We equip car-chassis suppliers and need a robot laser cutting cell with a tilt-and-turn work positioner. It trims tube ends and cuts slots in welded subframes.
Each cell goes to a different customer's plant; we take 60 a year.

1. Work: a family of subframes in steel tube of 55 and 70 mm, 3 mm wall, about 15 kg each. Every part lies within 650 mm of the table's centre.
2. With the table level, the nozzle reaches the part's farthest edge while pointing straight down. For the other cuts the part can be turned right over, and round without limit.
3. The tool mount follows ISO 9409-1-40-4-M6. It carries 20 kg, centred 90 mm ahead of its face and up to 50 mm to the side.
4. The table carries 250 kg with the fixture, centred 140 mm above its top and up to 100 mm off its turning axis. Half a turn, table level, takes at most 2 s.
5. Cuts lie within 0.3 mm of the programmed path. The nozzle position is checked in the cell, without hand measuring.
6. Operators load from the floor, with the tubes 900 to 1,200 mm above it.
7. All fixed parts stand within 4.0 x 2.6 m and weigh under 4,000 kg. Arm and table keep their alignment when the cell is moved.
8. We supply 400 V three-phase, 24 V, air at 6 bar, nitrogen at 16 bar, water at 3 bar and a laser fibre with a QBH plug. Control cabinets, guarding and the overhead line support are also ours.
9. If power or air fails, every axis and the part stay put. The arm keeps its position count for a year unpowered.
10. Cutting dust and spatter must not reach gears or electronics.
11. This is a middle-priced machine. The maker is a machine builder with a jobbing foundry behind it; there is no budget for press tools or moulds.

**Design reasoning**

## What the far edge of the part demands

The table's centre stands 1,245 mm from the arm's foot in plan, so the part's far edge is 1,895 mm away. With the nozzle pointing down, the wrist centre sits 175 mm nearer and 275 mm above the tip.

The arm measures 700 mm from shoulder to elbow and √(795² + 115²) = 803 mm from elbow to wrist, or 1,503 mm stretched. On an upright waist the shoulder would be 1,573 mm from that wrist position, which is out of reach. Leaning the waist 15 degrees toward the table cuts the distance to 1,470 mm.

| Choice | Taken | Alternative | Why it loses |
|---|---|---|---|
| Arm's stand | 15 degree wedge | upright | 70 mm short at the far edge |
| Ground | one steel platform | separate stands | realigned after every move |
| Wrist motors | at the elbow | in the wrist | 1.9 kg each, 0.8 m farther out, with cables across the wrist |
| Last wrist stage | 50:1 strain wave | bevel pair | 0.04 mm play at 12 mm radius becomes 0.9 mm at the nozzle |

## Height of the tilt axis

The tilt axis is 1,120 mm above the floor. The table top hangs 185 mm below it and the tubes lie 140 mm above the table, so they are at 1,075 mm. The table motor's cover sweeps a 706 mm radius and clears the deck, 900 mm below the axis, by 194 mm.

## Torque, axis by axis

Link masses are estimates until the castings are weighed: lower arm 40 kg, elbow 35 kg, forearm 10 kg, wrist 13 kg. Swing arm, table and table drive together come to about 230 kg, centred 0.3 m below the tilt axis.

| Axis | Worst static load, N m | Drive rating, N m |
|---|---|---|
| 1 waist | 320, from the lean | 1,250 |
| 2 shoulder | 1,000, of which payload 20 × 9.81 × 1.68 = 330 | 1,225 |
| 3 elbow | 375 | 560 |
| 4 roll | 20 × 9.81 × 0.182 = 36 | 100 |
| 5 bend | 36 | 55 |
| 6 turn | 20 × 9.81 × 0.05 = 10 | 20 |
| 7 tilt | 820 | 1,250 |
| 8 table | 250 × 9.81 × 0.1 = 245, tilted | 500 |

Axes 1, 2 and 7 share a 3.3 kW servo and axes 3 and 8 a 1.5 kW one, all on cycloidal reducers with their own main bearings. For the shoulder, 10.5 N m × 145 = 1,520 N m, so the 1,225 N m reducer sets the limit. The three wrist axes use 0.6 kW servos. Axes 1 and 7 have hollow reducers, because cables pass through them.

The table servo's 3,000 rpm gives 21 rpm after 141:1. Half a turn takes 1.4 s, plus 0.2 s of ramps for about 40 kg m² at 500 N m.

## Keeping gear play away from the nozzle

Two concentric shafts run down the forearm. Each drives a mitre pair and a toothed belt in one fork arm, and every gear and belt sits ahead of a strain wave reducer. On axis 6 the spur, mitre and bevel play adds up to 16.5 mrad at the reducer's input. Divided by 50 and taken at 275 mm, that is 0.09 mm. Shims set the bevel meshes, and an eccentric roller tensions each belt.

A light barrier on a post inside the arm's reach finds the nozzle tip. A capacitive sensor measures the cutting gap and the arm corrects it.

## Carrying the arm and the table

The shoulder drive's 3,000 N m peak and the stretched arm's weight are added, giving 4.2 kN m at the pedestal. Three M16 screws on a 520 mm circle hold the foot, and the worst carries 2 × 4.2 / (3 × 0.26) = 10.8 kN. Eight M8 screws under the pedestal tie the 20 mm deck to two beams of 200 mm square section. Their worst load is 5.1 kN, or 140 MPa.

The overhung table puts about 4 kN m on the tilt reducer's main bearings. A welded riser with a forward toe takes it to the platform.

Seats for arm, headstock and fixture are faced by 2 mm after welding. Pairs of 10 mm dowels locate pedestal, arm, riser, table and fixture.

## Holding the part upside down

Seven vee rests point different ways and fix the part in plan as well as height. Five pneumatic clamps lock past centre. The longest lever still presses with 160 / 0.252 = 635 N, against a part weighing 147 N.

## A head for 16 bar

A 7 mm silica window seals the optics from the nitrogen. Over its 32 mm opening the stress is about 1.19 × 1.6 × (16/7)² = 10 MPa. Lenses of 100 and 353 mm focal length put the focus just below the nozzle. One lens cell centres the beam; the other slides 5 mm each way to set the focus. Water cools the head body.

## Making 60 a year

| Pieces | Material | Process and what it asks |
|---|---|---|
| Beams, pedestal pipes, post | S235 | sawn, welded; stock sections |
| Decks, wedge, riser, table top and skirt | S235 plate | laser cut; flat pieces, seats faced later |
| Base, frame, lower arm, forearm, fork, tilt housing, headstock, swing arm | ductile iron | sand cast, machined; draft, 3 mm stock on faces |
| Elbow and roll housings, hood, rear and belly covers | aluminium A356 | sand cast, machined |
| Spur gears, turn shaft | 16MnCr5 | turned, case-hardened, ground; gears hobbed |
| Bend, lay and cross shafts, tool flange | 42CrMo4 | turned, ground |
| Head body, lens cells, bracket | 6061-T6 | turned or milled |
| Nozzle | copper | turned |

Servos, reducers, bevel sets, belts, lenses, clamps and the rotary union are bought. Sand patterns suit this volume and need no permanent mould.

## Cables and hoses

The arm's harness lies in a loose spiral in the base and rises through the hollow waist, with 1,050 mm between its clamps. It then loops past shoulder and elbow outside the castings. No wire crosses the wrist: fibre, water and sensor lines leave the head upward to the overhead support. Air and signals reach the turning fixture through a rotary union with slip rings.

## Assembly and service

1. Weld, face, drill and paint the structures, then screw down the decks.
2. Build the wrist on a bench and shim its gears; fit forearm, reducers and motors.
3. Join the arm, lay the harness, fill the oil and close the covers.
4. Fit pedestal, positioner, fixture and post, set the arm on its wedge, then mount the head.
5. Align the axis marks and calibrate the nozzle.

The measuring board and battery lift out with the base lid. Four M4 screws release the cone below the window.

## Check against the brief

| Need | Verdict |
|---|---|
| 1 Part family, 650 mm | met for the frame in the vees, 645 mm; locators and stops for the others to be tested |
| 2 Far edge | met, 1,470 of 1,503 mm |
| 2 Turn over, turn round | met, ±181 degrees and endless |
| 3 Standard mount; 20 kg | mount met, four M6 on 40 mm; load within static ratings on estimated masses, to be tested |
| 4 250 kg | to be tested; bearing moment to be confirmed by the reducer supplier |
| 4 Half turn | 1.6 s calculated, to be tested |
| 5 0.3 mm path | open: usual waist play alone takes 0.5 mm; to be cured, then tested |
| 5 Check in the cell | light barrier drawn; its repeatability to be tested against 0.3 mm |
| 6 Loading height | met, 1,075 mm in 900 to 1,200 |
| 7 Floor, mass | met, 3.5 x 2.3 of 4.0 x 2.6 m and about 3,250 of 4,000 kg |
| 7 Alignment after a move | to be tested; the headstock has screws but no dowels, which must be added above and below its sole plate |
| 8 Supplies | met at the fittings (500 V socket, 16 bar gas, 10 bar air union, QBH); the nitrogen hose comes with the overhead lines |
| 9 Holding | part locked by toggles; all eight axes braked, brakes to be tested |
| 9 One-year count | 2,600 mAh at an estimated 0.16 mA gives 22 months, to be tested |
| 10 Dust | seals and covers fitted, to be tested |
| 11 Price | not costed; drives and castings to be priced before release |
| 11 No press tools or moulds | met, all castings in sand |

Open points and trade-offs:

- Lost motion in the waist reducer is the main accuracy risk: 0.1 mrad moves the nozzle 0.18 mm at full stretch. The usual 1 arcmin gives 0.5 mm, so the waist needs an encoder on its output or a reducer with less play.
- The full joint speeds need 3,600 to 4,860 rpm from motors rated near 3,000; roll, at 360 degrees/s, needs the most. The makers must confirm them, or the joints run up to 38% slower.
- The head has no breakaway mount, so a collision loads the wrist. One must go behind the head bracket, unless the buyer, still to be asked, does without.
- The window has no quick-change drawer.
- End stops hit at full speed must be renewed.
- The tilting table sweeps about 260 mm past the platform's front edge, so the guarding must allow for it; the buyer has yet to confirm.

design.py (build123d, millimetres) builds the pieces and their assembly, and ends with product, the parts list, where each made piece names the folder of its shop programs. Its other words: bodies: what moves as one, the first standing still; joins: how the copies of a body hold; joints: a tree, each at 0 in the pose drawn; stops: copies that meet at the end of a range; couples: gears, screws, belts and cables; followers: pushed along until they touch; order: each copy with the way it comes from, and how far; show: about six seconds of the product at work; yearly: how many are made in a year; spec: the ratings, loads, sizes and flows of such a product; drives: what moves each axis; tools: tool points with their payload; harnesses: wires and cables with their ends, holds and runs, cut to length. Part 1 of 6:

FILE: design.py
"""Robot laser cell: six-axis arm on a leaning pedestal, tilt-and-turn positioner, calibration post."""
import math
from bisect import bisect
from collections import defaultdict, namedtuple
from contextlib import contextmanager
from functools import cache
from itertools import accumulate

from build123d import *


X, Y, Z = Vector(1, 0, 0), Vector(0, 1, 0), Vector(0, 0, 1)
DRAFT, STOCK, LEAD_IN, REAMER_ROOM, EDGE_BREAK = 1.5, 3, 0.5, 0.5, 0.5
PRESS, LIGHT_PRESS, BEARING_FIT = 0.03, 0.02, 0.01
PITCH = {3: 0.5, 4: 0.7, 5: 0.8, 6: 1, 8: 1.25, 10: 1.5, 12: 1.75, 16: 2}
CLEARANCE = {3: 3.4, 4: 4.5, 5: 5.5, 6: 6.6, 8: 9, 10: 11, 12: 13.5, 16: 17.5}
WASHERS = {4: (4.3, 9, 0.8), 5: (5.3, 15, 1.2), 16: (17, 30, 3)}  # ISO 7089; M5 is the large ISO 7093
CAP_HEAD = {3: (5.5, 2.5), 4: (7, 3), 5: (8.5, 4), 6: (10, 5), 8: (13, 6), 10: (16, 8), 12: (18, 10), 16: (24, 14)}


def square_to(point, up):
    """The plane through a point that faces up, with its x along the next main axis."""
    return Plane(Vector(point), x_dir=Y if abs(up.X) > 0.9 else Z if abs(up.Y) > 0.9 else X, z_dir=up)


def ring(centre, axis, diameter, count, start=0):
    plane = square_to(centre, axis)
    return [plane.from_local_coords(polar(diameter / 2, start + k * 360 / count)) for k in range(count)]


def grid(xs, ys, zs):
    return [Vector(x, y, z) for x in xs for y in ys for z in zs]


def shifted(points, by):
    return [Vector(p) + by for p in points]


def polar(radius, angle):
    return radius * math.cos(math.radians(angle)), radius * math.sin(math.radians(angle))


def oblong(u0, u1, v0, v1, radius=0):
    return [(u0, v0, radius), (u1, v0, radius), (u1, v1, radius), (u0, v1, radius)]


# ---------------------------------------------------------------- axes
LEAN, FOOT = 15, (0, -622, 830)
SHOULDER_X, SHOULDER_Z, LOWER_ARM, ELBOW_RISE, FOREARM, WRIST = 150, 445, 700, 115, 795, 85
POSE = {1: -35, 2: 4, 3: 30, 4: -33, 5: -45, 6: 32, 7: 0}
TRAVEL = {1: (-180, 180), 2: (-95, 155), 3: (-180, 75), 4: (-400, 400), 5: (-120, 120), 6: (-400, 400), 7: (-181, 181)}
TILT_CENTRE = Vector(1130, -1855, 1120)
TABLE_X, TABLE_Z = -955, -185

# ---------------------------------------------------------------- bought drives
Servo = namedtuple("Servo", "side length flange spigot circle bolt shaft reach torque watts kg")
LARGE = Servo(130, 262, 14, 110, 145, 8, 24, 55, 10.5, 3300, 13)
MEDIUM = Servo(100, 200, 10, 95, 115, 6, 19, 40, 4.8, 1500, 6)
SMALL = Servo(60, 150, 7, 50, 70, 4, 16, 9, 1.9, 600, 1.9)
SPIGOT = 3
Reducer = namedtuple("Reducer", "flange thick spigot depth body height carrier case_circle case_bolt case_count "
                                "out_circle out_bolt out_count motor ratio torque kg")
HOLLOW = Reducer(300, 25, 250, 10, 255, 80, 220, 278, 10, 10, 180, 12, 10, 97, 33.6, 1470, 31)
SHOULDER = Reducer(221, 22, 182, 12, 182, 58, 160, 203, 10, 12, 125, 12, 8, 61, 145, 1225, 13.9)
ELBOW = Reducer(183, 20, 150, 10, 150, 52, 132, 168, 8, 12, 104, 10, 8, 27, 141, 600, 8.9)
CABLE_BORE, TUBE_SEAT, TUBE_SEAL, HUB_SEAL = 72, 74, (70, 85, 8), 87
CENTRE_GEAR_Z, CENTRE_PILOT, CENTRE_CIRCLE, GEAR_ROOM, HUB_WALL = 14, 80, 96, 36, 20
GEAR_CORE = [(0, -25), (121, -25), (121, GEAR_ROOM - STOCK), (33, GEAR_ROOM - STOCK), (33, 75), (0, 75)]
PINION_LOCK_Z = 50
PILOT, SPIGOT_PLAY = 4, {HOLLOW: 0.1, SHOULDER: 0.04, ELBOW: 0.04}
CASE_SCREW, CASE_THREAD = {HOLLOW: 40, SHOULDER: 35, ELBOW: 35}, 18

# ---------------------------------------------------------------- strain wave reducers at the outputs of axes 4 to 6
# Every gear and belt of the wrist runs ahead of them, at a fiftieth of the torque, and its play reaches the tool divided by fifty.
WAVE_RATIO = 50
Wave = namedtuple("Wave", "size outside width circle count bolt cup depth boss boss_thick bore boss_circle hub hub_circle hub_bolt average peak kg")
ROLL_WAVE = Wave(32, 110, 14, 100, 12, 5, 81.3, 24, 52, 6, 26, 40, 40, 32, 4, 140, 281, 0.89)
BEND_WAVE = Wave(25, 85, 10, 77, 16, 3, 63.5, 22, 41, 5, 20, 30, 30, 37, 3, 72, 127, 0.42)
TURN_UNIT, TURN_SPIGOT, TURN_CASE, TURN_LENGTH, TURN_CIRCLE, TURN_PILOT = 70, 48, 25, 30, 62, 24  # flat unit of size 20
PILOT_PLAY = 0.02

# ---------------------------------------------------------------- gears, keys and bearings
Gear = namedtuple("Gear", "module teeth shift")
MAIN_PINION, CENTRE_GEAR = Gear(2, 28, 0), Gear(2, 120, 0)
PINION = {4: Gear(1, 42, 0), 5: Gear(1, 42, 0), 6: Gear(1, 23, 0)}
WHEEL = {4: Gear(1, 68, 0), 5: Gear(1, 62, 0), 6: Gear(1, 49, 0)}
MITRE = {5: Gear(1.5, 30, 0), 6: Gear(1, 24, 0)}
BEVEL_PINION, CROWN = Gear(1, 24, 0), Gear(1, 48, 0)
BACKLASH, LAPPED_BACKLASH = 0.04, 0.02  # off each tooth: of a spur gear per module, and of a bevel gear
Bevel = namedtuple("Bevel", "gear mate face bore hub back")  # back: from the cones' apex
BEVELS = {"Bend shaft mitre": Bevel(MITRE[5], MITRE[5], 8, 20, 28, 39), "Lay shaft mitre": Bevel(MITRE[5], MITRE[5], 8, 12, 22, 28),
          "Mitre gear": Bevel(MITRE[6], MITRE[6], 5, 8, 16, 20), "Crown wheel": Bevel(CROWN, BEVEL_PINION, 8, 8, 16, 20),
          "Bevel pinion": Bevel(BEVEL_PINION, CROWN, 8, 8, 16, 32)}
BEVEL_SEAT, PINION_SHANK = 10, 10
Key = namedtuple("Key", "width length in_shaft in_hub")  # DIN 6885 A
KEY_3, KEY_6, KEY_8 = Key(3, 8, 1.8, 1.4), Key(6, 25, 3.5, 2.8), Key(8, 32, 5, 3.3)
BEARINGS = {"6001": (12, 28, 8), "6901": (12, 24, 6), "6804": (20, 32, 7), "6808": (40, 52, 7), "6714": (70, 85, 7), "71916": (80, 110, 16)}
WARM_FIT = 0.06  # of a large outer ring in aluminium: still tight at 70 C


def bearing_seat(size):
    return BEARINGS[size][1] - BEARING_FIT


def journal(size):
    """Radius of a shaft under a bearing."""
    return (BEARINGS[size][0] + BEARING_FIT) / 2


def centres(a, b):
    return a.module * (a.teeth + b.teeth) / 2


# ---------------------------------------------------------------- platform
PLATFORM_X, PLATFORM_Y, BEAM, BEAM_WALL, DECK = 3500, 2300, 200, 8, 20
DECK_Z = BEAM + DECK
BAY = (PLATFORM_Y - 3 * BEAM) / 2
FRONT_CROSS, REAR_CROSS = (-645, 780), (-130, 130)
DECKS = {"left": (-1600, -660, -2200, -1130), "front": (-635, 1610, -2200, -1130), "rear": (-1600, 1610, -1105, -150)}
DECK_SCREWS = {"left": grid((-1490, -720), (-2140, -1200), [DECK]) + grid([-1575], [-1690], [DECK]),
               "front": grid((-575, 400), (-2140, -1200), [DECK]) + grid([1575], (-1400, -1200), [DECK]),
               "rear": grid((-1450, -600, 600, 1450), (-1080, -175), [DECK])}
SPARE_HOLES = [(x + k * 85, y - k * 85, DECK) for x, y, n in ((-1458, -1815, 5), (-1036, -1562, 4)) for k in range(n)]
SPARE_HOLES += [(-1286, -1648, DECK), (-950, -1990, DECK)]

# ---------------------------------------------------------------- pedestal
PEDESTAL = Vector(0, -662, DECK_Z)
PLATE, WEB, DRUM_WALL, COLLAR_WALL = 25, 15, 10, 20
PEDESTAL_FOOT, PEDESTAL_FLANGE, DRUM, DRUM_HEIGHT, COLLAR, COLLAR_HEIGHT = 760, 670, 610, 244, 508, 43
PEDESTAL_BOLTS, PEDESTAL_DOWELS = ring(Z * PLATE, Z, 712, 8, 0), ring((0, 0, 0), Z, 712, 2, 22.5)
HOLD_DOWN_X, HOLD_DOWN_Y = 70, 300  # screws under the pedestal's foot tie the deck to both webs of the beams below
DECK_SCREWS["rear"] += grid([x + way * HOLD_DOWN_X for x in REAR_CROSS for way in (-1, 1)], (PEDESTAL.Y - HOLD_DOWN_Y, PEDESTAL.Y + HOLD_DOWN_Y), [DECK])
FACING = 2  # taken off the seats of arm, headstock and fixture after welding
LARGE_DOWEL, DOWEL_DEPTH = 10, 12
WEDGE_TOP = PLATE - FACING
WEDGE_Z = DECK_Z + 3 * PLATE + DRUM_HEIGHT + COLLAR_HEIGHT
WEDGE_FRONT, WEDGE_REAR, WEDGE_WIDTH, SEAT_CENTRE, SEAT_WIDTH = -825, -450, 350, 48, 590

# ---------------------------------------------------------------- base
BASE_PROFILE = [(0, -STOCK), (215, -STOCK), (213, 82), (197, 104), (168, 122), (165, 152), (158, 152), (155, 92), (0, 92)]
RIB_PROFILE = [(160, 90), (197, 90), (196, 114), (160, 140)]
BOX_SECTION = [(-140, -STOCK), (140, -STOCK), (137, 112, 12), (96, 158, 12), (-96, 158, 12), (-137, 112, 12)]
BOX_REAR, BOX_ROOF, LUG = -395, 144, 32
LID_Z, LID_FRONT = 154, -224  # flush lid, clear of the frame's sweep
LID_SCREWS = grid((-380, -310, -240), (-87, 87), [LID_Z])
FOOT_BOLTS, FOOT_DOWELS = ring(Z * LUG, Z, 520, 3), ring((0, 0, 0), Z, 456, 3)[1:]
WAIST_Z, BASE_SPOTS = 165, ring(Z * 106, Z, 364, 6, 225)[:5]
BASE_DECK = WAIST_Z - HOLLOW.height
PANEL_SCREWS = grid([BOX_REAR], (-116, 116), (24, 104))
PANEL = 4
POWER_SOCKET, SIGNAL_SOCKET, BRAKE_BOARD = (-30, 52), (62, 52), (0, 104)
POWER_SCREWS, SIGNAL_SCREWS = grid((-51.5, 51.5), (-16, 16), [0]), grid((-14, 14), (-14, 14), [0])  # housing size 16 B; flange of M17 and M23
BRAKE_BOARD_SIZE, BRAKE_BOARD_HOLES = (130, 34), grid((-59, 0, 59), [10], [0])
BRAKE_BUTTONS = [(x, 8) for x in (-45, -30, -15, 15, 30, 45)]
MEASURING_BOARD, MEASURING_BOARD_SIZE = Vector(-326, 0, LID_Z), (100, 150)
MEASURING_BOARD_HOLES = grid((-44, 44), (-69, 0, 69), [0])
BOARD, STANDOFF = 1.6, 10
SERIAL_NETS, BRAKE_NETS = ["+24V", "GND", "DATA_A", "DATA_B"], ["+24V_BRAKE", "RELEASE", "0V"]
BRAKE_OHMS = {1: 40, 2: 40, 3: 60, 4: 90, 5: 90, 6: 90}
BATTERY, BATTERY_SCREWS = Vector(-251, 0, LID_Z), grid([0], (-45, 45), [0])
BASE_CLAMP, EARTH_POINT = Vector(-140, 0, 60), Vector(-135, -62, 60)

# ---------------------------------------------------------------- turning frame
MAIN_OFFSET = centres(MAIN_PINION, CENTRE_GEAR)
MOTOR_1 = Vector(-MAIN_OFFSET, 0, WAIST_Z + HOLLOW.motor)
MOTOR_2 = Vector(SHOULDER_X, 0, SHOULDER_Z)
DISC_PROFILE = [(0, 150), (177, 150), (177, 204, 10), (30, 220), (0, 220)]
BARREL_PROFILE = [(51, -STOCK), (124, -STOCK), (126, 0), (123, 110, 5), (110, 110), (108, 64), (88, 64), (87, 50), (82, 50), (80, 24, 8), (52, 24)]
NECK = [(58, 185), (196, 185, 15), (222, 300, 120), (268, 420), (60, 430), (66, 300, 150)]
NECK_BULGE = [(56, 185), (194, 185, 30), (216, 290, 60), (205, 350, 30), (70, 350, 30)]
STOP_RIB = [(62, 196), (140, 196, 12), (191, 292, 12), (150, 340), (45, 409), (-28, 404, 12), (-28, 378, 12), (62, 290, 60)]
BARREL_FACE, LIFTING_PAD = 108, MOTOR_2 + Vector(0, -80, 133)
LIFTING_THREAD = 25  # through the wall and square to the pad, for the 20.5 mm shank of an eyebolt DIN 580 M12
FRAME_CLAMP = Vector(4, 0, 378)
FRAME_PLUGS = [(Vector(0, 104, 210), Z), (MOTOR_2 + Vector(0, 0, 86), Y), (MOTOR_2 + Vector(0, 0, -86), Y)]

# ---------------------------------------------------------------- lower arm: along the arm, half width, outer face
ARM_INNER, ARM_PARTING, ARM_WALL = -122, -168, 6.5
ARM_ROWS = [(15, 108, -210), (122, 95, -216), (230, 82, -220), (400, 75, -218), (595, 80, -208), (690, 88, -200)]
ARM_EYES, ARM_EYE_FACES = (114, 94), (-220, -212)
ARM_WINDOWS, WINDOW, DAMPER_Z, ARM_PAD = (248, 436), 52, 160, -119
GLAND_SCREWS = grid((-42, 42), (-20, 20), [0])
ARM_HUBS = [(SHOULDER, Vector(0, -SHOULDER.motor - SHOULDER.height, 0)), (ELBOW, Vector(0, -114, LOWER_ARM))]

# ---------------------------------------------------------------- elbow housing, about axis 4
MOTOR_3 = Vector(0, ARM_HUBS[1][1].Y + ELBOW.height + ELBOW.motor, -ELBOW_RISE)
SEAM, MOTOR_WALL, GEAR_FLOOR, NOSE_JOINT, NOSE_FLOOR, NOSE_END, CHEEK_FACE = 70, 97, 107, 150, 160, 300, -106
CASE = [(-105, 88, 45), (-105, -175, 35), (55, -175, 35), (105, -75, 40), (105, 88, 45)]
WING = [(0, -47, 28), (0, -174, 28), (212, -174, 36), (212, -55, 30)]
CHEEK = [(-100, -17, 96), (-100, -213, 96), (SEAM, -217), (108, -168), (104, -16), (SEAM, -13)]
COVER_ROWS = [(SEAM, 0, -175), (-62, 3, -175), (-108, 6, -128), (-130, 20, -124)]  # x, inset, underside
COVER_WALL = 4.5
WRIST_MOTORS = {axis: Vector(0, *polar(centres(PINION[axis], WHEEL[axis]), angle)) for axis, angle in ((4, 37), (5, 143), (6, 305))}
WHEEL_X, WHEEL_WIDTH = {4: 134, 5: 121, 6: 110}, 8
GEAR_CASE, SUMP, SUMP_CENTRE = 157, 126, Vector(0, -20, -82)
OIL_ROOMS = [(Vector(), GEAR_CASE), (SUMP_CENTRE, SUMP)]
NOSE_SCREWS = [Vector(NOSE_JOINT, y, z) for y, z in ((-56, 71), (56, 71), (-91, -12), (91, -12), (-90, -125), (66, -105), (-20, -160))]
DOWEL, NOSE_DOWELS = 6, [Vector(NOSE_JOINT, y, z) for y, z in ((-92, -40), (86, -50))]
COVER_POSTS = [Vector(SEAM + 2, 0, 52), Vector(SEAM + 2, 70, -22)]
ELBOW_CLAMP, ELBOW_CLAMP_WAY = MOTOR_3 + Vector(-78, 0, 14), 215
GEAR_CASE_PLUG = Vector(128, 0, 85)
ELBOW_PLUGS = shifted([(0, 0, -63), (-62, 0, -24)], MOTOR_3)
ROLL_BEARINGS, ROLL_SEAL = (216, 274), (90, 110, 8)
ROLL_CAP, ROLL_CAP_SPIGOT, ROLL_CAP_FLANGE, WAVE_BEARINGS = 142, 118, 8, (144, 153)
ROLL_CAP_SCREWS = ring(X * NOSE_FLOOR, X, 130, 8, 22.5)
ROLL_WAVE_X, WAVE_PILOT = NOSE_FLOOR + ROLL_WAVE.width, 3
ROLL_HUB_X, FOREARM_END = ROLL_WAVE_X + ROLL_WAVE.depth, ROLL_BEARINGS[0] - 1
SHAFT_SEAL, SHAFT_SEAL_X, NEEDLES, NEEDLE_SEAL = (22, 32, 7), 210, (10, 14, 10), 3
DRAIN_PLUG, LEVEL_PLUG = Vector(173, SUMP_CENTRE.Y, -130), Vector(134, 101, 34)
NOSE_RIBS, NOSE_RIB = (-34, 34), [(170, -40), (170, -100), (296, -86), (296, -40)]
NOSE_BOSS, WING_BOSS = Vector(192, 36, -122), Vector(108, 172, -88)  # for the user's equipment
COVER_GROOVE = Pos(-57, 42) * Rot(0, 0, -40)

# ---------------------------------------------------------------- end stops of axes 1 to 3
OVERRUN = 3  # degrees from the end of the travel to the stop
# Axis 1: a greased slider lies in a slot of the base and stands in a groove under the frame. The groove's ends carry it
# to the ends of the slot, so that the axis makes a full turn before it is stopped.
SLIDER_RADIUS, SLIDER_WIDTH, SLIDER_HEIGHT, SLIDER_PLAY, GROOVE_DEPTH = 166, 14, 20, 0.5, 6
SLIDER_ARC, GROOVE_ARC = 10, 346
SLIDER_SWING = TRAVEL[1][1] + OVERRUN - (GROOVE_ARC - SLIDER_ARC) / 2
SLIDER_Z = WAIST_Z + GROOVE_DEPTH - SLIDER_PLAY - SLIDER_HEIGHT
SLIDER_PAD = [(153.5, 90), (163, 90), (163, 158), (155, 158)]  # gives the slot its inner wall
# Axes 2 and 3: a damper on a steel pin meets a cast rib.
DAMPER, DAMPER_LENGTH, STOP_PIN, STOP_RIM, STOP_SEAT, STOP_GRIP, STOP_THREAD = 40, 27, 30, (34, 3), 4, 22, 21
ELBOW_STOP_RADIUS, ELBOW_STOP_Y, ELBOW_RIB_FACE = 122, CHEEK_FACE + 4, CHEEK_FACE - 6
SHOULDER_STOP = Vector(0, ARM_PAD, DAMPER_Z)
ELBOW_STOP = Vector(0, ELBOW_STOP_Y, -ELBOW_RISE) + (Z * ELBOW_STOP_RADIUS).rotate(Axis.Y, -sum(TRAVEL[3]) / 2)
ELBOW_STOP_END = Z * LOWER_ARM + (Z * ELBOW_STOP_RADIUS).rotate(Axis.Y, (TRAVEL[3][1] - TRAVEL[3][0]) / 2 + OVERRUN)

# ---------------------------------------------------------------- forearm, along axis 4 from the elbow, and wrist, about the wrist centre
FOREARM_ROWS = [(302, 44, 44, 2), (420, 41, 41, 2), (520, 38, 38, 2), (552, 42, 39, 2.2), (585, 62, 45, 3.2), (610, 73, 48, 5), (634, 74, 48, 5.5)]
WRIST_JOINT, LAY_X, FORK_ROOT = -170, -130, -98
WRIST_WIDTH, WRIST_HEIGHT, FORK_EYE, FORK_IN, FORK_FLOOR, FORK_OUT, FORK_COVER = 148, 96, 50, 36, 52, 73, 2
SIDE_OF = {5: -1, 6: 1}
WRIST_SCREWS = grid([WRIST_JOINT], (-44, 44), (-32, 32))
WRIST_DOWELS, WRIST_FLANGE = grid([WRIST_JOINT], [12], (-37, 37)), 23
ROLL_SCREWS = ring(X * FOREARM_END, X, 67, 8, 22.5)
SHAFT_RETAINERS = ring(X * WRIST_JOINT, X, 38, 3, 90)  # washers over the front bearing of the bend shaft
FORK_COVER_SCREWS = [polar(FORK_EYE - 4, angle) for angle in range(-120, 121, 60)] + [(x, way * z) for x, z in ((-100, 41), (-157, 30)) for way in (-1, 1)]
TILT_BARREL, TILT_HALF, TILT_FLOOR, TILT_FACE = 78, 35.5, 21.5, 44
TILT_END = TILT_FACE + TURN_LENGTH
TURN_SCREWS = ring((0, 0, 0), Z, TURN_CIRCLE, 12, 15)
FLANGE_CIRCLE = 40  # ISO 9409-1-40-4-M6
FLANGE_HOLES, FLANGE_DOWEL = ring((0, 0, 0), Z, FLANGE_CIRCLE, 4, 45), Vector(FLANGE_CIRCLE / 2, 0, 0)
FLANGE_SCREWS = ring(Z * TILT_END, Z, FLANGE_CIRCLE, 8, 22.5)

# ---------------------------------------------------------------- drives in the fork's arms, outward from the wrist's middle
PIVOT, PIVOT_SEAT, PIVOT_END = BEARINGS["6714"][0], BEARINGS["6714"][1], TILT_HALF + BEARINGS["6714"][2]
CIRCLIP, CIRCLIP_GROOVE = (88.5, 3), 3.15  # DIN 472, 85 x 3
BEND_WAVE_Y, POST_BEARINGS, SHIELD = 49.5, (43, 58), 2
SLEEVE, SLEEVE_FLANGE, SLEEVE_END, SLEEVE_BEARINGS, SPACER, MESH_SHIM = 50, 67, 56, (30, 47), 9, 0.5
SLEEVE_SCREWS, CROSS_SCREWS = ring((0, 0, 0), Z, 59, 4, 45), ring((0, 0, 0), Z, 61, 4, 45)
PULLEY_TEETH, BELT_PITCH, BELT_WIDTH, BELT_BACK, BELT_LAND, BELT_TOOTH = 32, 5, 9, 1.2, 0.57, 1.5  # HTD 5M
PULLEY_RADIUS, BELT_TEETH = PULLEY_TEETH * BELT_PITCH / math.tau, PULLEY_TEETH - 2 * LAY_X // BELT_PITCH
BELT_Y, PULLEY_KEY, PULLEY_FLOOR = 67, 60.5, 66
ROLLER, ROLLER_STUD, ROLLER_THROW, BELT_SLOPE = 19, 13, 1.75, math.radians(4)
BELT_DIP = PULLEY_RADIUS / math.cos(BELT_SLOPE) + LAY_X / 2 * math.tan(BELT_SLOPE)
ROLLER_CENTRE = Vector(LAY_X / 2, 0, BELT_DIP + (ROLLER / 2 + BELT_BACK) / math.cos(BELT_SLOPE))
APEX, THRUST_WASHER = FOREARM + LAY_X, 1.5
SHAFT_MITRE = {5: "Bend shaft mitre", 6: "Mitre gear"}
TURN_SHOULDERS = WHEEL_X[5] - THRUST_WASHER - 0.1, APEX - BEVELS["Mitre gear"].back
SHAFT_SPAN = {5: (WHEEL_X[5], TURN_SHOULDERS[1] - THRUST_WASHER), 6: (WHEEL_X[6] - 1, TURN_SHOULDERS[1] + BEVEL_SEAT)}
SHAFT_D, SHAFT_END = {5: SHAFT_SEAL[0], 6: NEEDLES[0]}, {axis: BEVELS[name].bore for axis, name in SHAFT_MITRE.items()}

# ---------------------------------------------------------------- laser head, about the tool flange
HEAD_X, HEAD_D, HEAD_BOTTOM, HEAD_TOP, CONE_END, NOZZLE_TIP, COLLIMATOR_TOP, FIBRE_TOP = 90, 92, -110, 85, -245, -275, 205, 350
BRACKET_FACE = 13
SADDLE_SCREWS, CAP_SCREWS = grid([BRACKET_FACE], (-30, 30), (-14, 14)), grid([HEAD_X - 1], (-54, 54), (-13, 13))
HOLDER_SCREWS = grid([BRACKET_FACE], [0], (270, 320))
HEAD_CIRCLE, SOCKET_CIRCLE, CELL, LENS, LENS_RIM, INDEX, WINDOW_THICK = 76, 48, 38, 30, 3, 1.45, 7
FOCAL = {"Collimating lens": 100, "Focusing lens": 353}  # the focus lies just under the nozzle
LENS_FLAT = {"Collimating lens": 193, "Focusing lens": 77}  # the flat faces look at the fibre and at the work
FIBRE_TIP, CONIC = 289.2, -0.58  # at the collimating lens's focus; aspheres
COLLIMATING_CELL, FOCUSING_CELL, FOCUS_TRAVEL = (184, 198), (74, 128), 5
CENTRING_SCREWS, FOCUS_SCREW = ring(Z * 191, Z, CELL - 1, 4), Vector(-28, 0, 110)
SENSOR_TOP, CERAMIC, RUN_OUT, SENSOR_PLUG = -185, 12, 3.5, Vector(-24, 0, -194)
WATER_PORTS, WATER_DEPTH, HOLDER_DECK = [Vector(*polar(37, angle), HEAD_TOP) for angle in (-45, 45)], 56, (310, 332)
HOSE_GUIDES, CABLE_GUIDE, SENSOR_GUIDE = grid([HEAD_X + 19], (-10, 10), [HOLDER_DECK[1]]), Vector(HEAD_X - 18, 0, HOLDER_DECK[1]), Vector(30, 0, 25)

# ---------------------------------------------------------------- positioner, about the headstock's face
RISER_FOOT, RISER_WIDTH, RISER_TOP, SOLE = (-528, 505, -352, 348), 490, -420, 20
RISER_LID = SOLE - FACING
RISER_FLOOR = DECK_Z + PLATE - TILT_CENTRE.Z
RISER_SIDE = [(-425, RISER_FLOOR), (398, RISER_FLOOR), (398, RISER_TOP - RISER_LID), (-20, RISER_TOP - RISER_LID), (-20, -540), (-425, RISER_FLOOR + 12)]
RISER_BOLTS = grid((-460, 425), (-310, 310), [RISER_FLOOR])
RISER_JACKS = grid((-396, 364), (-310, 310), [RISER_FLOOR])
RISER_DOWELS = grid((-300, 270), [310], [RISER_FLOOR - PLATE])
HEADSTOCK_FOOT, HEADSTOCK_LENGTH, HEADSTOCK_PAD = RISER_TOP + SOLE, 235, 208
SOLE_BOLTS = grid((25, 190, 350), (-205, 205), [HEADSTOCK_FOOT])
HEADSTOCK_BOLTS = grid((40, 120, 200), (-128, 128), [HEADSTOCK_FOOT])
HEADSTOCK = [(-160, -405.5, 8), (160, -405.5, 8), (160, -140, 10), (178, -120, 10), (178, 50, 10), (166, 75, 10), (166, 198, 30),
             (-166, 198, 30), (-166, 75, 10), (-178, 50, 10), (-178, -120, 10), (-160, -140, 10)]
HEADSTOCK_WINDOW = [(-94, -242, 15), (94, -242, 15), (94, -144, 10), (143, -144, 15), (143, 175, 20), (-143, 175, 20), (-143, -144, 15), (-94, -144, 10)]
HOOD = [(-108, -285, 30), (108, -285, 30), (108, -160, 12), (172, -160, 22), (172, 198, 34), (-172, 198, 34), (-172, -160, 22), (-108, -160, 12)]
HOOD_ROWS = [(HEADSTOCK_LENGTH, 0, 198), (405, 4, 190), (484, 6, 72), (494, 16, 66)]  # x, inset, top
HOOD_WALL = 6
HOOD_POSTS = grid([HEADSTOCK_LENGTH], (-50, 50), [-254])
LATCH_Z, LATCH_PAD = -20, 180
LATCH_SCREWS, KEEPER_SCREWS = grid((262, 288), [0], [LATCH_Z]), grid([185], [0], (LATCH_Z - 14, LATCH_Z + 14))
POSITIONER_SOCKETS = grid([HEADSTOCK_LENGTH], (-70, 70), [-340])
HEADSTOCK_CLAMP = Vector(HOLLOW.motor, 101, -101)
SWING_HALF, SWING_TOP, SWING_BOTTOM, SWING_FRONT, SWING_WALL = 177, -280, -478, -172, 10
SWING = [(-1105, SWING_TOP, 30), (-1105, SWING_BOTTOM - 7, 30), (-200, SWING_BOTTOM - 7, 30), (-14, -345, 30), (-14, 40, 25), (-135, 40, 25),
         (-178, -130, 40), (-178, -205, 25), (-255, SWING_TOP, 25)]
SWING_DISC, SWING_LUG = 190, 204
TABLE_DRIVE = Vector(TABLE_X, 0, -265 - ELBOW.height + PILOT)
BELLY_ROWS = [(0, -1100, 0), (130, -1100, 2.5), (212, -1045, 4), (222, -1035, 12)]  # depth, front, inset
BELLY_SCREWS = grid((-1040, -895, -750), (-146, 146), [SWING_BOTTOM])
HATCH, HATCH_CIRCLE = 260, 240
SWING_CLAMPS, CLAMP_WEB = [Vector(-780, 0, -330)], oblong(-7, 7, -22, 22, 3)
FEED_RIB = oblong(-20, 20, 0, SWING_HALF)  # feeds the seat of the table's reducer from a riser on the side wall
TABLE_FLATS, TABLE_DEPTH, TABLE_TOP, TABLE_SKIRT, TABLE_HOLE, TABLE_GRID = 800, 80, 15 - FACING, 12, 16, 50
HUB_SCREWS, HUB_DOWELS = grid((-75, 75), (-75, 75), [0]), grid((-100, 100), [0], [0])

# ---------------------------------------------------------------- fixture and workpiece, about the table top
FIXTURE = 20
FIXTURE_PLATE = [(-350, -250, 20), (-190, -420), (-190, -470, 5), (-110, -470, 5), (-110, -420), (150, -420, 10), (185, -380, 10), (185, -295),
                 (290, -295, 5), (290, -225, 5), (250, -225), (250, 175), (315, 175, 5), (315, 245, 5), (265, 245), (265, 410, 10),
                 (30, 410), (30, 510, 10), (-350, 510, 20)]
FIXTURE_SCREWS = grid([-275], (-175, 175), [FIXTURE]) + grid([225], (-175, 25), [FIXTURE])
FIXTURE_DOWELS = grid((-300, 200), [0], [0])
TOWERS, TOWER = [(235, -260), (260, 210)], (100, 60, 268)
COLUMNS, COLUMN = [(-26, 459, 32), (215, 350, 28), (-150, -435, 270)], (60, 36, 238)
CLAMP_RISE, CLAMP_SEAT, CLAMP_PIVOT, CLAMP_BOLTS = 2, 26, Vector(36, 0, -46), grid([0], [0], (-75, -110))
CLAMP_OPEN, PAD, PAD_SQUEEZE = 90, 18, 1.5
CLAMP_TORQUE = 25, 160  # N m at 6 bar: while it swings, and as its toggle shuts
WORK_Z, WORK_WALL, SIDE_TUBE, CROSS_TUBE = 140, 3, 55, 70
STOP_BLOCK = (100, 30, 35)
Bent = namedtuple("Bent", "d start heading first angle radius last")
NEAR_TUBE = Bent(SIDE_TUBE, (-360, -345), 22, 100, -42, 330, 150)
FAR_TUBE = Bent(SIDE_TUBE, (-368, 512), -23.5, 190, -10, 600, 232)
MAIN_TUBE = Bent(CROSS_TUBE, (138, -400), 105, 240, -30, 600, 180)
BRIDGE_X, BRIDGE_ENDS, BRIDGE = -215, (-275, 442), (140, 35, 4)
ARMS = {"near": (210, 115), "far": (242, 115), "side": (151, 92.5), "pin": (128, 92.5, 0), "slant": (112, 85, 40)}  # reach, drop, lean
PIN_SEATS = {0: Vector(42, 55), 40: Vector(84, 36)}
RESTS = [(NEAR_TUBE, 0.38), (NEAR_TUBE, 0.68), (FAR_TUBE, 0.18), (FAR_TUBE, 0.65), (MAIN_TUBE, 0.19), (MAIN_TUBE, 0.52), (MAIN_TUBE, 0.84)]  # share of its length
REST_WIDTH, REST_THICK = {SIDE_TUBE: 60, CROSS_TUBE: 70}, (30, 10)  # their vees
# Locators and stop blocks take the mounts of other subframes of the family; this one lies in the vees and clears them.
LOCATORS = [(160, -350), (-150, 250), (-212, -355), (200, 120)]
STOP_BLOCKS = [(135, 45, 80), (150, 150, 80), (-110, 180, 0), (-70, 270, 60), (-160, 330, 60), (-60, -385, 60), (150, -190, 90), (-50, -40, 0), (20, -390, 0)]

# ---------------------------------------------------------------- air and signals to the fixture
AIR_INLET, BUS_SOCKET = grid([HEADSTOCK_LENGTH], (22, -22), [-340])
UNION, UNION_D, UNION_HEIGHT, UNION_ROTOR, UNION_TOP = Vector(TABLE_X, 0, SWING_TOP - 4), 264, 40, 230, 64.5
UNION_SCREWS, UNION_INLETS, UNION_DRIVE = ring((0, 0, 0), Z, 244, 4), grid([-40], (-112, 112), [0]), grid([0], (-105, 105), [0])
VALVES, VALVE_BLOCK = Vector(-100, -175, FIXTURE), (130, 50, 50)
VALVE_SCREWS, VALVE_INLETS = grid((-45, 45), [0], [0]), grid((-TABLE_GRID / 2, TABLE_GRID / 2), [0], [0])
LINE_CLAMPS = {"near": [(200, -112, -10)], "far": [(212, 60, 45)], "pin": [(-100, 75, 50), (25, 335, 90)],
               "slant": [(-60, 50, 55), (160, 257, 0)], "side": [(-100, -300, 270)]}  # x, y and way, from the valves to each power clamp

# ---------------------------------------------------------------- calibration post
POST = Vector(-1222, -1405, DECK_Z)
POST_FOOT, POST_PLATE, POST_COLUMN, POST_STEM, STEM_LAP = 210, 12, 580, 190, 60
POST_SOCKET_Z = 70
POST_BOLTS = grid((-85, 85), (-85, 85), [POST_PLATE])
POST_CAP_Z = POST_PLATE + POST_COLUMN + POST_STEM - STEM_LAP
FORK_X, FORK_WIDTH, FORK_HEIGHT, FORK_GAP, FORK_THICK, BEAM_Z = 65, 210, 200, 110, 40, 180
FORK_SCREWS = grid((-20, 55), [0], [0])
FORK_LID_SCREWS = [(-97, 192), (97, 192), (-97, 60), (97, 60), (0, 62)]

# ---------------------------------------------------------------- synchronising marks
# Two jig-drilled spots face each other across each axis at its zero: they find the motor's turn, and its resolver the rest.
MARK, MARK_DEPTH = 3.5, 2
SYNC_MARKS = {"Base": [((165.8, 0, 146), X)], "Frame": [((177, 0, 172), X), (MOTOR_2 + Vector(123.5, -98, 0), X)],
              "Lower arm": [((112.6, -132, 0), X), ((0, -132, LOWER_ARM + 92.6), Z)], "Elbow housing": [((0, -98, -14.6), Z)],
              "Roll housing": [((294, 0, 63.8), Z)], "Forearm": [((318, 0, 43.7), Z)], "Wrist fork": [((0, -42, FORK_EYE), Z)],
              "Tilt housing": [((0, -16, TILT_BARREL / 2), Z), ((TILT_FACE - 5, 0, TURN_UNIT / 2), Z)], "Tool flange": [((0, 25, TILT_END + 3), Y)],
              "Headstock": [((12, 0, 194.1), Z)], "Swing arm": [((-26, 0, SWING_LUG), Z), ((TABLE_X + 410, 0, SWING_TOP), Z)],
              "Table top": [((TABLE_FLATS / 2, 0, TABLE_TOP / 2), X)]}


# ================================================================ modelling helpers
Feature = namedtuple("Feature", "kind at up size depth extra")
FEATURES = []  # the machined features of the piece being built, in order


def outline(points):
    """A polygon of (u, v) or (u, v, corner radius) as a face on the XY plane."""
    corners, edges = [], []
    for before, here, after in zip(points[-1:] + points[:-1], points, points[1:] + points[:1]):
        p, radius = Vector(here[:2]), here[2] if len(here) > 2 else 0
        a, b = (Vector(before[:2]) - p).normalized(), (Vector(after[:2]) - p).normalized()
        half = math.radians(a.get_angle(b)) / 2
        if radius > 0:
            run = radius / math.tan(half)
            corners.append((p + a * run, p + (a + b).normalized() * (radius / math.sin(half) - radius), p + b * run))
        else:
            corners.append((p,))
    for here, after in zip(corners, corners[1:] + corners[:1]):
        if len(here) == 3:
            edges.append(Edge.make_three_point_arc(*here))
        if (after[0] - here[-1]).length > 1e-6:
            edges.append(Edge.make_line(here[-1], after[0]))
    face = Face(Wire(edges))
    return face if face.normal_at().Z > 0 else outline(points[::-1])


def inset(points, by):
    """The same polygon moved inward."""
    turn = math.copysign(1, sum(a[0] * b[1] - a[1] * b[0] for a, b in zip(points, points[1:] + points[:1])))
    moved = []
    for before, here, after in zip(points[-1:] + points[:-1], points, points[1:] + points[:1]):
        p = Vector(here[:2])
        a, b = (p - Vector(before[:2])).normalized(), (Vector(after[:2]) - p).normalized()
        p += Z.cross(a + b) * (turn * by / (1 + a.dot(b)))
        radius = here[2] if len(here) > 2 else 0
        moved.append((p.X, p.Y, radius and max(radius - by * math.copysign(1, a.cross(b).Z * turn), 3)))
    return moved


def across(x):
    return Plane.YZ.offset(x)


def side(y):
    return Plane.XZ.offset(-y)


def level(z):
    return Plane.XY.offset(z)


def prism(plane, points, height):
    return Solid.extrude(plane * outline(points), plane.z_dir * height)


def spun(points, centre=(0, 0, 0), axis=Z):
    """A profile of (radius, height) turned about an axis."""
    return square_to(centre, axis) * Solid.revolve(Plane.XZ * outline(points), 360, Axis.Z)


def rod(start, axis, diameter, length):
    return Solid.make_cylinder(diameter / 2, length, square_to(start, axis))


def drafted(plane, points, height, edge=0, both=False, draft=DRAFT):
    """An outline drawn from a parting plane with draft, its far edge rounded."""
    solid = Solid.extrude_taper(outline(points), Z * abs(height), draft)
    if edge:
        solid = solid.fillet(edge, solid.faces().sort_by(Axis.Z)[-1].edges())
    mirrored = solid.mirror(Plane.XY)
    return plane * (solid.fuse(mirrored) if both else solid if height > 0 else mirrored)


def faceted(sections):
    """A ruled loft through (plane, outline) pairs."""
    return Solid.make_loft([(plane * outline(points)).outer_wire() for plane, points in sections], ruled=True)


def oval(x, half, z0, z1, power, mid):
    """A full oval section whose halves lean in from the parting at mid."""
    edges = []
    for high in (z1 - mid, z0 - mid):
        lean = math.tan(math.radians(2 * DRAFT)) * min(abs(high), half)
        turns = [k * math.pi / 400 for k in range(401)]
        rise = [math.sin(t) ** (2 / power) if 0 < k < 400 else 0 for k, t in enumerate(turns)]
        fine = [Vector(x, (half - lean * r) * math.copysign(abs(math.cos(t)) ** (2 / power), math.cos(t)), mid + high * r)
                for t, r in zip(turns, rise)]
        run = [0, *accumulate((b - a).length for a, b in zip(fine, fine[1:]))]
        spots = [(bisect(run, run[-1] * k / 12) - 1, run[-1] * k / 12) for k in range(1, 12)]
        points = [fine[i] + (fine[i + 1] - fine[i]) * ((s - run[i]) / (run[i + 1] - run[i])) for i, s in spots]
        ways = [Vector(0, -lean, way * high).normalized() * (run[-1] / 12) for way in (1, -1)]
        edges.append(Edge.make_spline([fine[0], *points, fine[-1]], ways, parameters=list(range(13)), scale=False))
    return Wire(edges)


def sculpted(rows, count=16):
    """A smooth body along x through rows (x, half width, bottom, top, fullness, parting)."""
    rates = [[(v - u) / (b[0] - a[0]) for u, v in zip(a, b)] for a, b in zip(rows, rows[1:])]
    slopes = [rates[0], *([2 * p * q / (p + q) if p * q > 0 else 0 for p, q in zip(a, b)] for a, b in zip(rates, rates[1:])), rates[-1]]
    sections = []
    for i in range(count):
        x = rows[0][0] + i * (rows[-1][0] - rows[0][0]) / (count - 1)
        k = min(bisect([r[0] for r in rows], x), len(rows) - 1) - 1
        h = rows[k + 1][0] - rows[k][0]
        t = (x - rows[k][0]) / h
        sections.append(oval(*[(1 + 2 * t) * (1 - t) ** 2 * a + t * (1 - t) ** 2 * h * p + t * t * (3 - 2 * t) * b + t * t * (t - 1) * h * q
                               for a, b, p, q in zip(rows[k], rows[k + 1], slopes[k], slopes[k + 1])]))
    return Solid.make_loft(sections)


def cut(*solids):
    add(list(solids), mode=Mode.SUBTRACT, clean=False)


def machine(kind, points, up, size, depth, profile, extra=None):
    FEATURES.extend(Feature(kind, Vector(p), up, size, depth, extra) for p in points)
    cut(*[spun(profile, p, up) for p in points])


def drill(points, up, d, depth):
    """Holes from their mouths down, ending in the drill's point."""
    machine("drill", points, up, d, depth, [(0, 0), (d / 2, 0), (d / 2, -depth), (0, -depth - 0.18 * d)])


def clear(points, up, thread, depth):
    drill(points, up, CLEARANCE[thread], depth + 1)


def countersink(points, up, thread, depth):
    """Clearance holes for ISO 10642 heads."""
    r, head = CLEARANCE[thread] / 2, 1.12 * thread
    machine("drill", points, up, 2 * r, depth + 1, [(0, 0), (head, 0), (r, r - head), (r, -depth - 1), (0, -depth - 1)], 2 * head)


def tap(points, up, d, depth):
    """Threads at their major diameter, the tap drill three pitches deeper."""
    core, deep = (d - PITCH[d]) / 2, depth + 3 * PITCH[d]
    machine("tap", points, up, d, depth, [(0, 0), (d / 2, 0), (d / 2, -depth), (core, -depth), (core, -deep), (0, -deep - 0.36 * core)])


def ream(points, up, d, depth, point=0.18):
    r, deep = d / 2, depth + REAMER_ROOM
    machine("ream", points, up, d, depth, [(0, 0), (r, 0), (r, -depth), (r - 0.15, -depth), (r - 0.15, -deep), (0, -deep - point * d)])


def recess(floors, up, d, height):
    """Round pockets and spot faces, from their floors up."""
    machine("recess", floors, up, d, height, [(0, 0), (d / 2, 0), (d / 2, height), (0, height)])


def seat(floors, up, d, height, lead=LEAD_IN):
    """H7 bores with a lead-in, from their shoulders up to their mouths."""
    machine("seat", floors, up, d, height, [(0, 0), (d / 2, 0), *[(d / 2, height - lead)] * (lead > 0), (d / 2 + lead, height), (0, height)], lead)


def groove(floor, up, d, width):
    """A circlip's groove in a bore."""
    machine("groove", [floor], up, d, width, oblong(0, d / 2, 0, width))


def pocket(plane, shape, up, height):
    """A milled pocket or face, from its floor up."""
    floor = plane * (outline(shape) if isinstance(shape, list) else shape)
    FEATURES.append(Feature("pocket", floor.center(), up, None, height, floor))
    cut(Solid.extrude(floor, up * height))


def turned(profile, lead=LEAD_IN):
    """A turned blank about z. The profile of (radius, z) runs anticlockwise; its square outer corners get a lead-in."""
    points = []
    for before, here, after in zip(profile[-1:] + profile[:-1], profile, profile[1:] + profile[:1]):
        p = Vector(here)
        a, b = p - Vector(before), Vector(after) - p
        if p.X > 0 and abs(a.dot(b)) < 1e-6 and a.cross(b).Z > 0 and min(a.length, b.length) > 2.5 * lead > 0:
            points += [tuple(p - a.normalized() * lead)[:2], tuple(p + b.normalized() * lead)[:2]]
        else:
            points.append(here)
    FEATURES.append(Feature("turn", Vector(), Z, None, None, points))
    revolve(Plane.XZ * outline(points), Axis.Z)


def profiled(plane, shape, height):
    """A blank of one outline."""
    face = plane * (outline(shape) if isinstance(shape, list) else shape)
    FEATURES.append(Feature("profile", plane.origin, plane.z_dir, None, height, face))
    extrude(face, height, dir=plane.z_dir)


def break_edges(piece, *ups):
    """Bevels the outlines of the outermost faces, on the sides that lie open to the hand."""
    ways = [Axis((0, 0, 0), up) for up in ups]
    rims = [(way.direction, face.outer_wire()) for way in ways for face in piece.faces().filter_by(way).group_by(way)[-1]]
    FEATURES.extend(Feature("bevel", rim @ 0, up, EDGE_BREAK, None, rim) for up, rim in rims)
    chamfer(list(dict.fromkeys(edge for _, rim in rims for edge in rim.edges())), EDGE_BREAK)


def keyseat(key, d, z):
    """The key's pocket in a shaft along z, on its +x side."""
    pocket(across(d / 2 - key.in_shaft), oblong(-key.width / 2, key.width / 2, z - key.length / 2, z + key.length / 2, key.width / 2), X, key.width)


def keyway(key, d, z0, z1, plane=Plane.XY):
    FEATURES.append(Feature("keyway", plane.origin, plane.z_dir, d, (z0, z1), key))
    cut(prism(plane.offset(z0), oblong(0, d / 2 + key.in_hub, -key.width / 2, key.width / 2), z1 - z0))


def tip(gear):
    return gear.module * (gear.teeth / 2 + 1 + gear.shift)


def flank(module, teeth, shift, backlash):
    """Root, and three points up an involute flank, as radius and angle from the tooth's middle."""
    pressure, pitch = math.radians(20), module * teeth / 2
    base, root, top = pitch * math.cos(pressure), pitch - module * (1.25 - shift), pitch + module * (1 + shift)
    half = (module * (math.pi / 2 + 2 * shift * math.tan(pressure)) - backlash) / (2 * pitch) + math.tan(pressure) - pressure
    start = max(base, root)
    points = [(r, math.degrees(half - math.tan(math.acos(base / r)) + math.acos(base / r))) for r in (start, 0.6 * start + 0.4 * top, top)]
    return [(root, points[0][1])] + points


def teeth(gear, z0, z1):
    """Cuts the tooth gaps into a turned blank; a tooth stands on +x."""
    FEATURES.append(Feature("teeth", Vector(), Z, None, (z0, z1), gear))
    root, *curve = flank(*gear, BACKLASH * gear.module)
    edges, step = [], 360 / gear.teeth
    for k in range(gear.teeth):
        rising, falling = ([polar(r, k * step + way * a) for r, a in [root] + curve] for way in (-1, 1))
        for points in (rising, falling):
            edges.append(Edge.make_three_point_arc(*points[1:]) if gear.teeth < 90 else Edge.make_line(points[1], points[3]))
            if curve[0][0] > root[0]:
                edges.append(Edge.make_line(*points[:2]))
        edges += [Edge.make_line(rising[3], falling[3]), Edge.make_line(falling[0], polar(root[0], (k + 1) * step - root[1]))]
    gaps = Face(Wire.make_circle(tip(gear) + 1), [Wire(edges).scale(0.9999)])
    cut(Solid.extrude(level(z0) * gaps, Z * (z1 - z0)))


def bevel_teeth(gear, mate, face):
    angle = math.atan2(gear.teeth, mate.teeth)
    cone = gear.module * math.hypot(gear.teeth, mate.teeth) / 2
    virtual = gear.teeth / math.cos(angle)
    along, out = Vector(math.sin(angle), 0, math.cos(angle)), Vector(math.cos(angle), 0, -math.sin(angle))
    (root, width), *curve = flank(gear.module, virtual, gear.shift, LAPPED_BACKLASH)
    half = [polar(r, a) for r, a in [(root - 0.5, width)] + curve]
    heel = [along * cone + out * (u - gear.module * virtual / 2) + Y * v for u, v in half + [(u, -v) for u, v in half[::-1]]]
    tooth = Solid.make_loft([Wire.make_polygon(heel), Wire.make_polygon([p * (1 - face / cone) for p in heel])], ruled=True)
    foot = along * cone - out * gear.module * (1.25 - gear.shift)
    toe, heel = foot * (1 - (face + 0.3) / cone), foot * (1 + 0.3 / cone)
    return [tooth.rotate(Axis.Z, k * 360 / gear.teeth) for k in range(gear.teeth)], (toe.X, toe.Z), (heel.X, heel.Z)


def sync_marks(piece):
    for point, up in SYNC_MARKS[piece]:
        drill([point], up, MARK, MARK_DEPTH)


def flat(points):
    return [tuple(p)[:2] for p in points]


def servo_bolts(servo, centre, up):
    return ring(centre, up, servo.circle, 4, 45)


def case_bolts(reducer, centre, up):
    return ring(centre, up, reducer.case_circle, reducer.case_count, 180 / reducer.case_count + 90 * (abs(up.X) > 0.9))


def output_bolts(reducer, centre, up):
    return ring(centre, up, reducer.out_circle, reducer.out_count, 180 / reducer.out_count + 90 * (abs(up.X) > 0.9))


def servo_seat(servo, centre, up, depth=SPIGOT + 1, thread=None):
    seat([centre - up * depth], up, servo.spigot, depth)
    tap(servo_bolts(servo, centre, up), up, servo.bolt, thread or 1.75 * servo.bolt)


def case_seat(reducer, centre, up, depth=None):
    depth = depth or reducer.depth + 2
    seat([centre - up * depth], up, reducer.spigot, depth)
    tap(case_bolts(reducer, centre, up), up, reducer.case_bolt, CASE_THREAD)


def output_seat(reducer, centre, up, room):
    """Pilot for a reducer's carrier on one side of a hub, and its bolts from the other."""
    seat([centre], up, reducer.carrier, PILOT)
    recess([centre - up * HUB_WALL], -up, reducer.out_circle + 2.2 * reducer.out_bolt, room)
    clear(output_bolts(reducer, centre, up), up, reducer.out_bolt, HUB_WALL + 4)


def stop_seat(centre, up, thread):
    seat([centre - up * STOP_SEAT], up, STOP_PIN, STOP_SEAT)
    tap([centre - up * STOP_SEAT], up, 12, thread)


def clamp_screws(place, bundle):
    return [(place * Pos(0, y, 0)).position for y in (-bundle / 2 - 6, bundle / 2 + 6)]


def placed(point, up=Z, turn=0):
    return square_to(point, up).location * Rot(0, 0, turn)


# Saddle clamps of the harness: place, with x along the bundle, and the bundle's diameter
TRUNK, BRANCH, LEAD = 18, 16, 12

CLAMPS = {"base": (placed(BASE_CLAMP, -Z), TRUNK), "frame": (placed(FRAME_CLAMP, Y), TRUNK),
          "elbow": (placed(ELBOW_CLAMP, Y, ELBOW_CLAMP_WAY), BRANCH),
          "headstock": (placed(HEADSTOCK_CLAMP, X, 90), BRANCH), "swing": (placed(SWING_CLAMPS[0], -Z), BRANCH)}
FIXTURE_CLAMPS = {f"{arm} line {k}": (placed((x, y, FIXTURE), Z, way), LEAD) for arm, line in LINE_CLAMPS.items() for k, (x, y, way) in enumerate(line, 1)}
CLAMPS |= FIXTURE_CLAMPS


# ================================================================ standard parts and bought units
@cache
def make_screw(d, length):
    """ISO 4762."""
    head, key = CAP_HEAD[d]
    with BuildPart() as screw:
        add(spun([(0, -length), (d / 2, -length), (d / 2, 0), (head / 2, 0), (head / 2, d), (0, d)]))
        with BuildSketch(level(d)):
            RegularPolygon(key / 2, 6, major_radius=False)
        extrude(amount=-0.55 * d, mode=Mode.SUBTRACT)
    return screw.part


@cache
def make_sunk_screw(d, length):
    """ISO 10642."""
    with BuildPart() as screw:
        add(spun([(0, -length), (d / 2, -length), (d / 2, -0.62 * d), (1.12 * d, 0), (0, 0)]))
        with BuildSketch():
            RegularPolygon(0.31 * d, 6, major_radius=False)
        extrude(amount=-0.44 * d, mode=Mode.SUBTRACT)
    return screw.part


def make_set_screw():
    """ISO 4027 M6 x 10, standing on its cone point."""
    with BuildPart() as screw:
        add(spun([(0, 0), (0.75, 0), (3, 2.25), (3, 10), (0, 10)]))
        with BuildSketch(level(10)):
            RegularPolygon(1.5, 6, major_radius=False)
        extrude(amount=-3.5, mode=Mode.SUBTRACT)
    return screw.part


@cache
def make_ring(bore, outside, width):
    with BuildPart() as part:
        with BuildSketch():
            Circle(outside / 2)
            if bore:
                Circle(bore / 2, mode=Mode.SUBTRACT)
        extrude(amount=width)
    return part.part


def make_diamond_pin():
    """Its shank is pressed in; its head bears on two lands, on y, and leaves room along x."""
    r, land = (DOWEL - PILOT_PLAY) / 2, 0.5
    with BuildPart() as pin:
        add(spun([(0, 8), (r, 8), (r, 15), (r - LEAD_IN, 16), (0, 16)]))
        add(prism(level(8), [(-land, -r), (land, -r), (2, 0), (land, r), (-land, r), (-2, 0)], 8), mode=Mode.INTERSECT)
        add(rod((0, 0, 0), Z, DOWEL + BEARING_FIT, 8))
    return pin.part


def make_inner_ring(size):
    bore, outside, width = BEARINGS[size]
    return make_ring(bore, bore + (outside - bore) / 3, width)


def make_outer_ring(size):
    bore, outside, width = BEARINGS[size]
    return make_ring(bore + (outside - bore) / 3 + 0.2, outside, width)


@cache
def make_lip_seal(bore, outside, width):
    r, rim = bore / 2, outside / 2 + 0.1
    with BuildPart() as seal:
        add(spun([(r + 1, 0), (rim, 0), (rim, width), (rim - 2, width), (rim - 2, 2), (r + 2.5, 2), (r + 2, width - 1), (r, width - 1), (r, width - 2)]))
    return seal.part


@cache
def make_o_ring(middle, cord):
    """Every groove is 0.8 cords deep."""
    with BuildPart() as seal:
        Torus(middle / 2, cord / 2)
    return seal.part


@cache
def make_key(key):
    with BuildPart() as part:
        with BuildSketch(Plane.YZ):
            SlotOverall(key.length, key.width + LIGHT_PRESS, rotation=90)
        extrude(amount=key.width)
    return part.part


@cache
def make_oil_plug():
    with BuildPart() as plug:
        add(spun([(0, -8), (5, -8), (5, 0), (7, 0), (7, 3), (0, 3)]))
        with BuildSketch(level(3)):
            RegularPolygon(2.5, 6, major_radius=False)
        extrude(amount=-4, mode=Mode.SUBTRACT)
    return plug.part


@cache
def make_standoff():
    with BuildPart() as standoff:
        with BuildSketch():
            RegularPolygon(2.75, 6, major_radius=False)
        extrude(amount=STANDOFF)
        add(rod((0, 0, 0), -Z, 3, 4))
        cut(rod(Z * STANDOFF, -Z, 3, 7))
    return standoff.part


def servo_section(servo):
    """The stator's square, its corners cut back for the flange screws."""
    half = servo.side / 2 - 1
    corner = (servo.circle - CAP_HEAD[servo.bolt][0] - 1) / math.sqrt(2) - half
    return [(sx * u, sy * v, 6) for sx, sy, pair in ((1, 1, 1), (-1, 1, -1), (-1, -1, 1), (1, -1, -1)) for u, v in ((half, corner), (corner, half))[::pair]]


def servo_socket(servo):
    """Mouth and way out of its sockets: one hybrid M23 on the large servo; on the others one for the winding, and one for brake and resolver."""
    if servo is SMALL:
        return Vector(-8, 0, servo.length + 7), X
    return Vector(servo.side / 2 + (16 if servo is LARGE else 8), 0, servo.length - 45), -Z


def cap_screws(z):
    return ring(Z * z, Z, LARGE.side - 18, 4, 45)


@cache
def make_servo_stator(servo):
    """Case and winding, with the O-ring groove at the root of its spigot."""
    length, mouth = servo.length, servo_socket(servo)[0]
    with BuildPart() as stator:
        with BuildSketch():
            RectangleRounded(servo.side, servo.side, servo.side / 7)
        extrude(amount=servo.flange)
        extrude(outline(servo_section(servo)), length)
        add(rod((0, 0, 0), -Z, servo.spigot - 2.4, SPIGOT))
        add(rod(Z * -2, -Z, servo.spigot - 0.04, SPIGOT - 2))
        if servo is SMALL:
            add(prism(level(length), oblong(-26, mouth.X, -18, 18), 13))
        else:
            add(prism(level(mouth.Z), oblong(servo.side / 2 - 2, 2 * mouth.X - servo.side / 2, -18, 18, 3), 32))
        if servo is LARGE:
            with PolarLocations(servo.side / 2 - 1, 4), Locations((0, -18, 110), (0, 18, 110)):
                Box(4, 3, 170, mode=Mode.SUBTRACT)
        cut(rod(Z * 0.1 * length, Z, 0.56 * servo.side, 0.53 * length), rod(Z * -SPIGOT, Z, servo.shaft + 0.1, length / 2))
        cut(rod(Z * 0.62 * length, Z, 0.76 * servo.side, 0.38 * length - 3 * (servo is not LARGE)))
        if servo is LARGE:
            cut(*[rod(p, -Z, 5, 11) for p in cap_screws(length)])
        cut(*[rod(p, Z, CLEARANCE[servo.bolt], servo.flange) for p in servo_bolts(servo, (0, 0, 0), Z)])
    return stator.part


@cache
def make_servo_rotor(servo):
    r, magnets, length = (servo.shaft + BEARING_FIT) / 2, 0.28 * servo.side - 0.6, servo.length
    with BuildPart() as rotor:
        add(spun([(0, -servo.reach), (r, -servo.reach), (r, 0.1 * length + 0.1), (magnets, 0.1 * length + 0.1),
                  (magnets, 0.62 * length - 0.1), (r, 0.62 * length - 0.1), (r, 0.95 * length), (0, 0.95 * length)]))
        if servo is SMALL:
            cut(rod(Z * -servo.reach, Z, PINION_SHANK, 20))
        else:
            key = KEY_8 if servo is LARGE else KEY_6
            add(Pos(r - key.in_shaft, 0, 2 + key.length / 2 - servo.reach) * make_key(key))
    return rotor.part


def make_servo_brake(servo):
    return make_ring(servo.shaft + 0.6, 0.76 * servo.side, 0.2 * servo.length)


def make_servo_resolver(servo):
    return make_ring(servo.shaft + 0.6, 0.5 * servo.side, 0.11 * servo.length)


@cache
def make_reducer_case(unit):
    """Pin ring with the outer races of the two main bearings and the output lip seal."""
    bore, spigot, groove = unit.carrier / 2 + 0.05, (unit.spigot - SPIGOT_PLAY[unit]) / 2, -unit.depth / 2
    with BuildPart() as case:
        add(spun([(bore, -unit.depth), (spigot - 1, -unit.depth), (spigot, 1 - unit.depth), (spigot, groove - 1.3), (unit.spigot / 2 - 1.6, groove - 1.3),
                  (unit.spigot / 2 - 1.6, groove + 1.3), (spigot, groove + 1.3), (spigot, 0), (unit.flange / 2, 0), (unit.flange / 2, unit.thick),
                  (unit.body / 2, unit.thick), (unit.body / 2, unit.height - 7), (bore, unit.height - 7), (bore, 30), (bore - 5, 26), (bore - 5, 6), (bore, 2)]))
        cut(*[rod(p, Z, CLEARANCE[unit.case_bolt], unit.thick) for p in case_bolts(unit, (0, 0, 0), Z)])
    return case.part


@cache
def make_reducer_carrier(unit):
    """Output carrier, with its cranks and cycloid discs."""
    r = (unit.carrier - SPIGOT_PLAY[unit]) / 2
    bore = [(CABLE_BORE / 2, unit.height), (CABLE_BORE / 2, 30.1), (60.5, 30.1), (60.5, 17.9), (55.05, 17.9), (55.05, 1 - unit.depth)] if unit is HOLLOW else \
        [(0, unit.height), (0, unit.height - 5.9), (12.05, unit.height - 5.9), (12.05, 22), (21, 22), (21, 1 - unit.depth)]
    with BuildPart() as carrier:
        add(spun([(r, 1 - unit.depth), (r, 1.9), (r - 5, 5.9), (r - 5, 26.1), (r, 30.1), (r, unit.height - 1), (r - 1, unit.height)] + bore))
        cut(*[rod(p, -Z, unit.out_bolt, 24) for p in output_bolts(unit, Z * unit.height, Z)])
        if unit is HOLLOW:
            cut(spun(oblong(HUB_SEAL / 2 - 1.3, HUB_SEAL / 2 + 1.3, unit.height - 1.6, unit.height)))
    return carrier.part


@cache
def make_reducer_input(unit):
    with BuildPart() as gear:
        if unit is HOLLOW:
            pilot = CENTRE_PILOT / 2 - 0.02
            add(spun([(CABLE_BORE / 2, -CENTRE_GEAR_Z - 6), (pilot, -CENTRE_GEAR_Z - 6), (pilot, -CENTRE_GEAR_Z), (55, -CENTRE_GEAR_Z),
                      (55, 18), (60, 18), (60, 30), (CABLE_BORE / 2, 30)]))
            cut(*[rod(p, Z, 6, 14) for p in ring(Z * -CENTRE_GEAR_Z, Z, CENTRE_CIRCLE, 6)])
        else:
            servo, key = (LARGE, KEY_8) if unit is SHOULDER else (MEDIUM, KEY_6)
            mouth, floor = 10 - unit.motor, servo.reach - unit.motor
            add(spun([(servo.shaft / 2, mouth), (20, mouth), (20, 20), (12, 20), (12, unit.height - 6), (0, unit.height - 6), (0, floor), (servo.shaft / 2, floor)]))
            cut(prism(level(mouth), oblong(0, servo.shaft / 2 + key.in_hub, -key.width / 2, key.width / 2), floor - mouth))
    return gear.part


def spline_bolts(wave, z=0):
    return ring(Z * z, Z, wave.circle, wave.count)


def boss_bolts(wave, z):
    return ring(Z * z, Z, wave.boss_circle, 8)


def hub_bolts(wave, z):
    return ring(Z * z, Z, wave.hub_circle, 4, 45)


def make_circular_spline(wave):
    """z = 0 is its face on the cup's side; the input comes from above."""
    with BuildPart() as spline:
        add(make_ring(wave.cup + 0.2, wave.outside - PILOT_PLAY, wave.width))
        cut(*[rod(p, Z, CLEARANCE[wave.bolt], wave.width) for p in spline_bolts(wave)])
    return spline.part
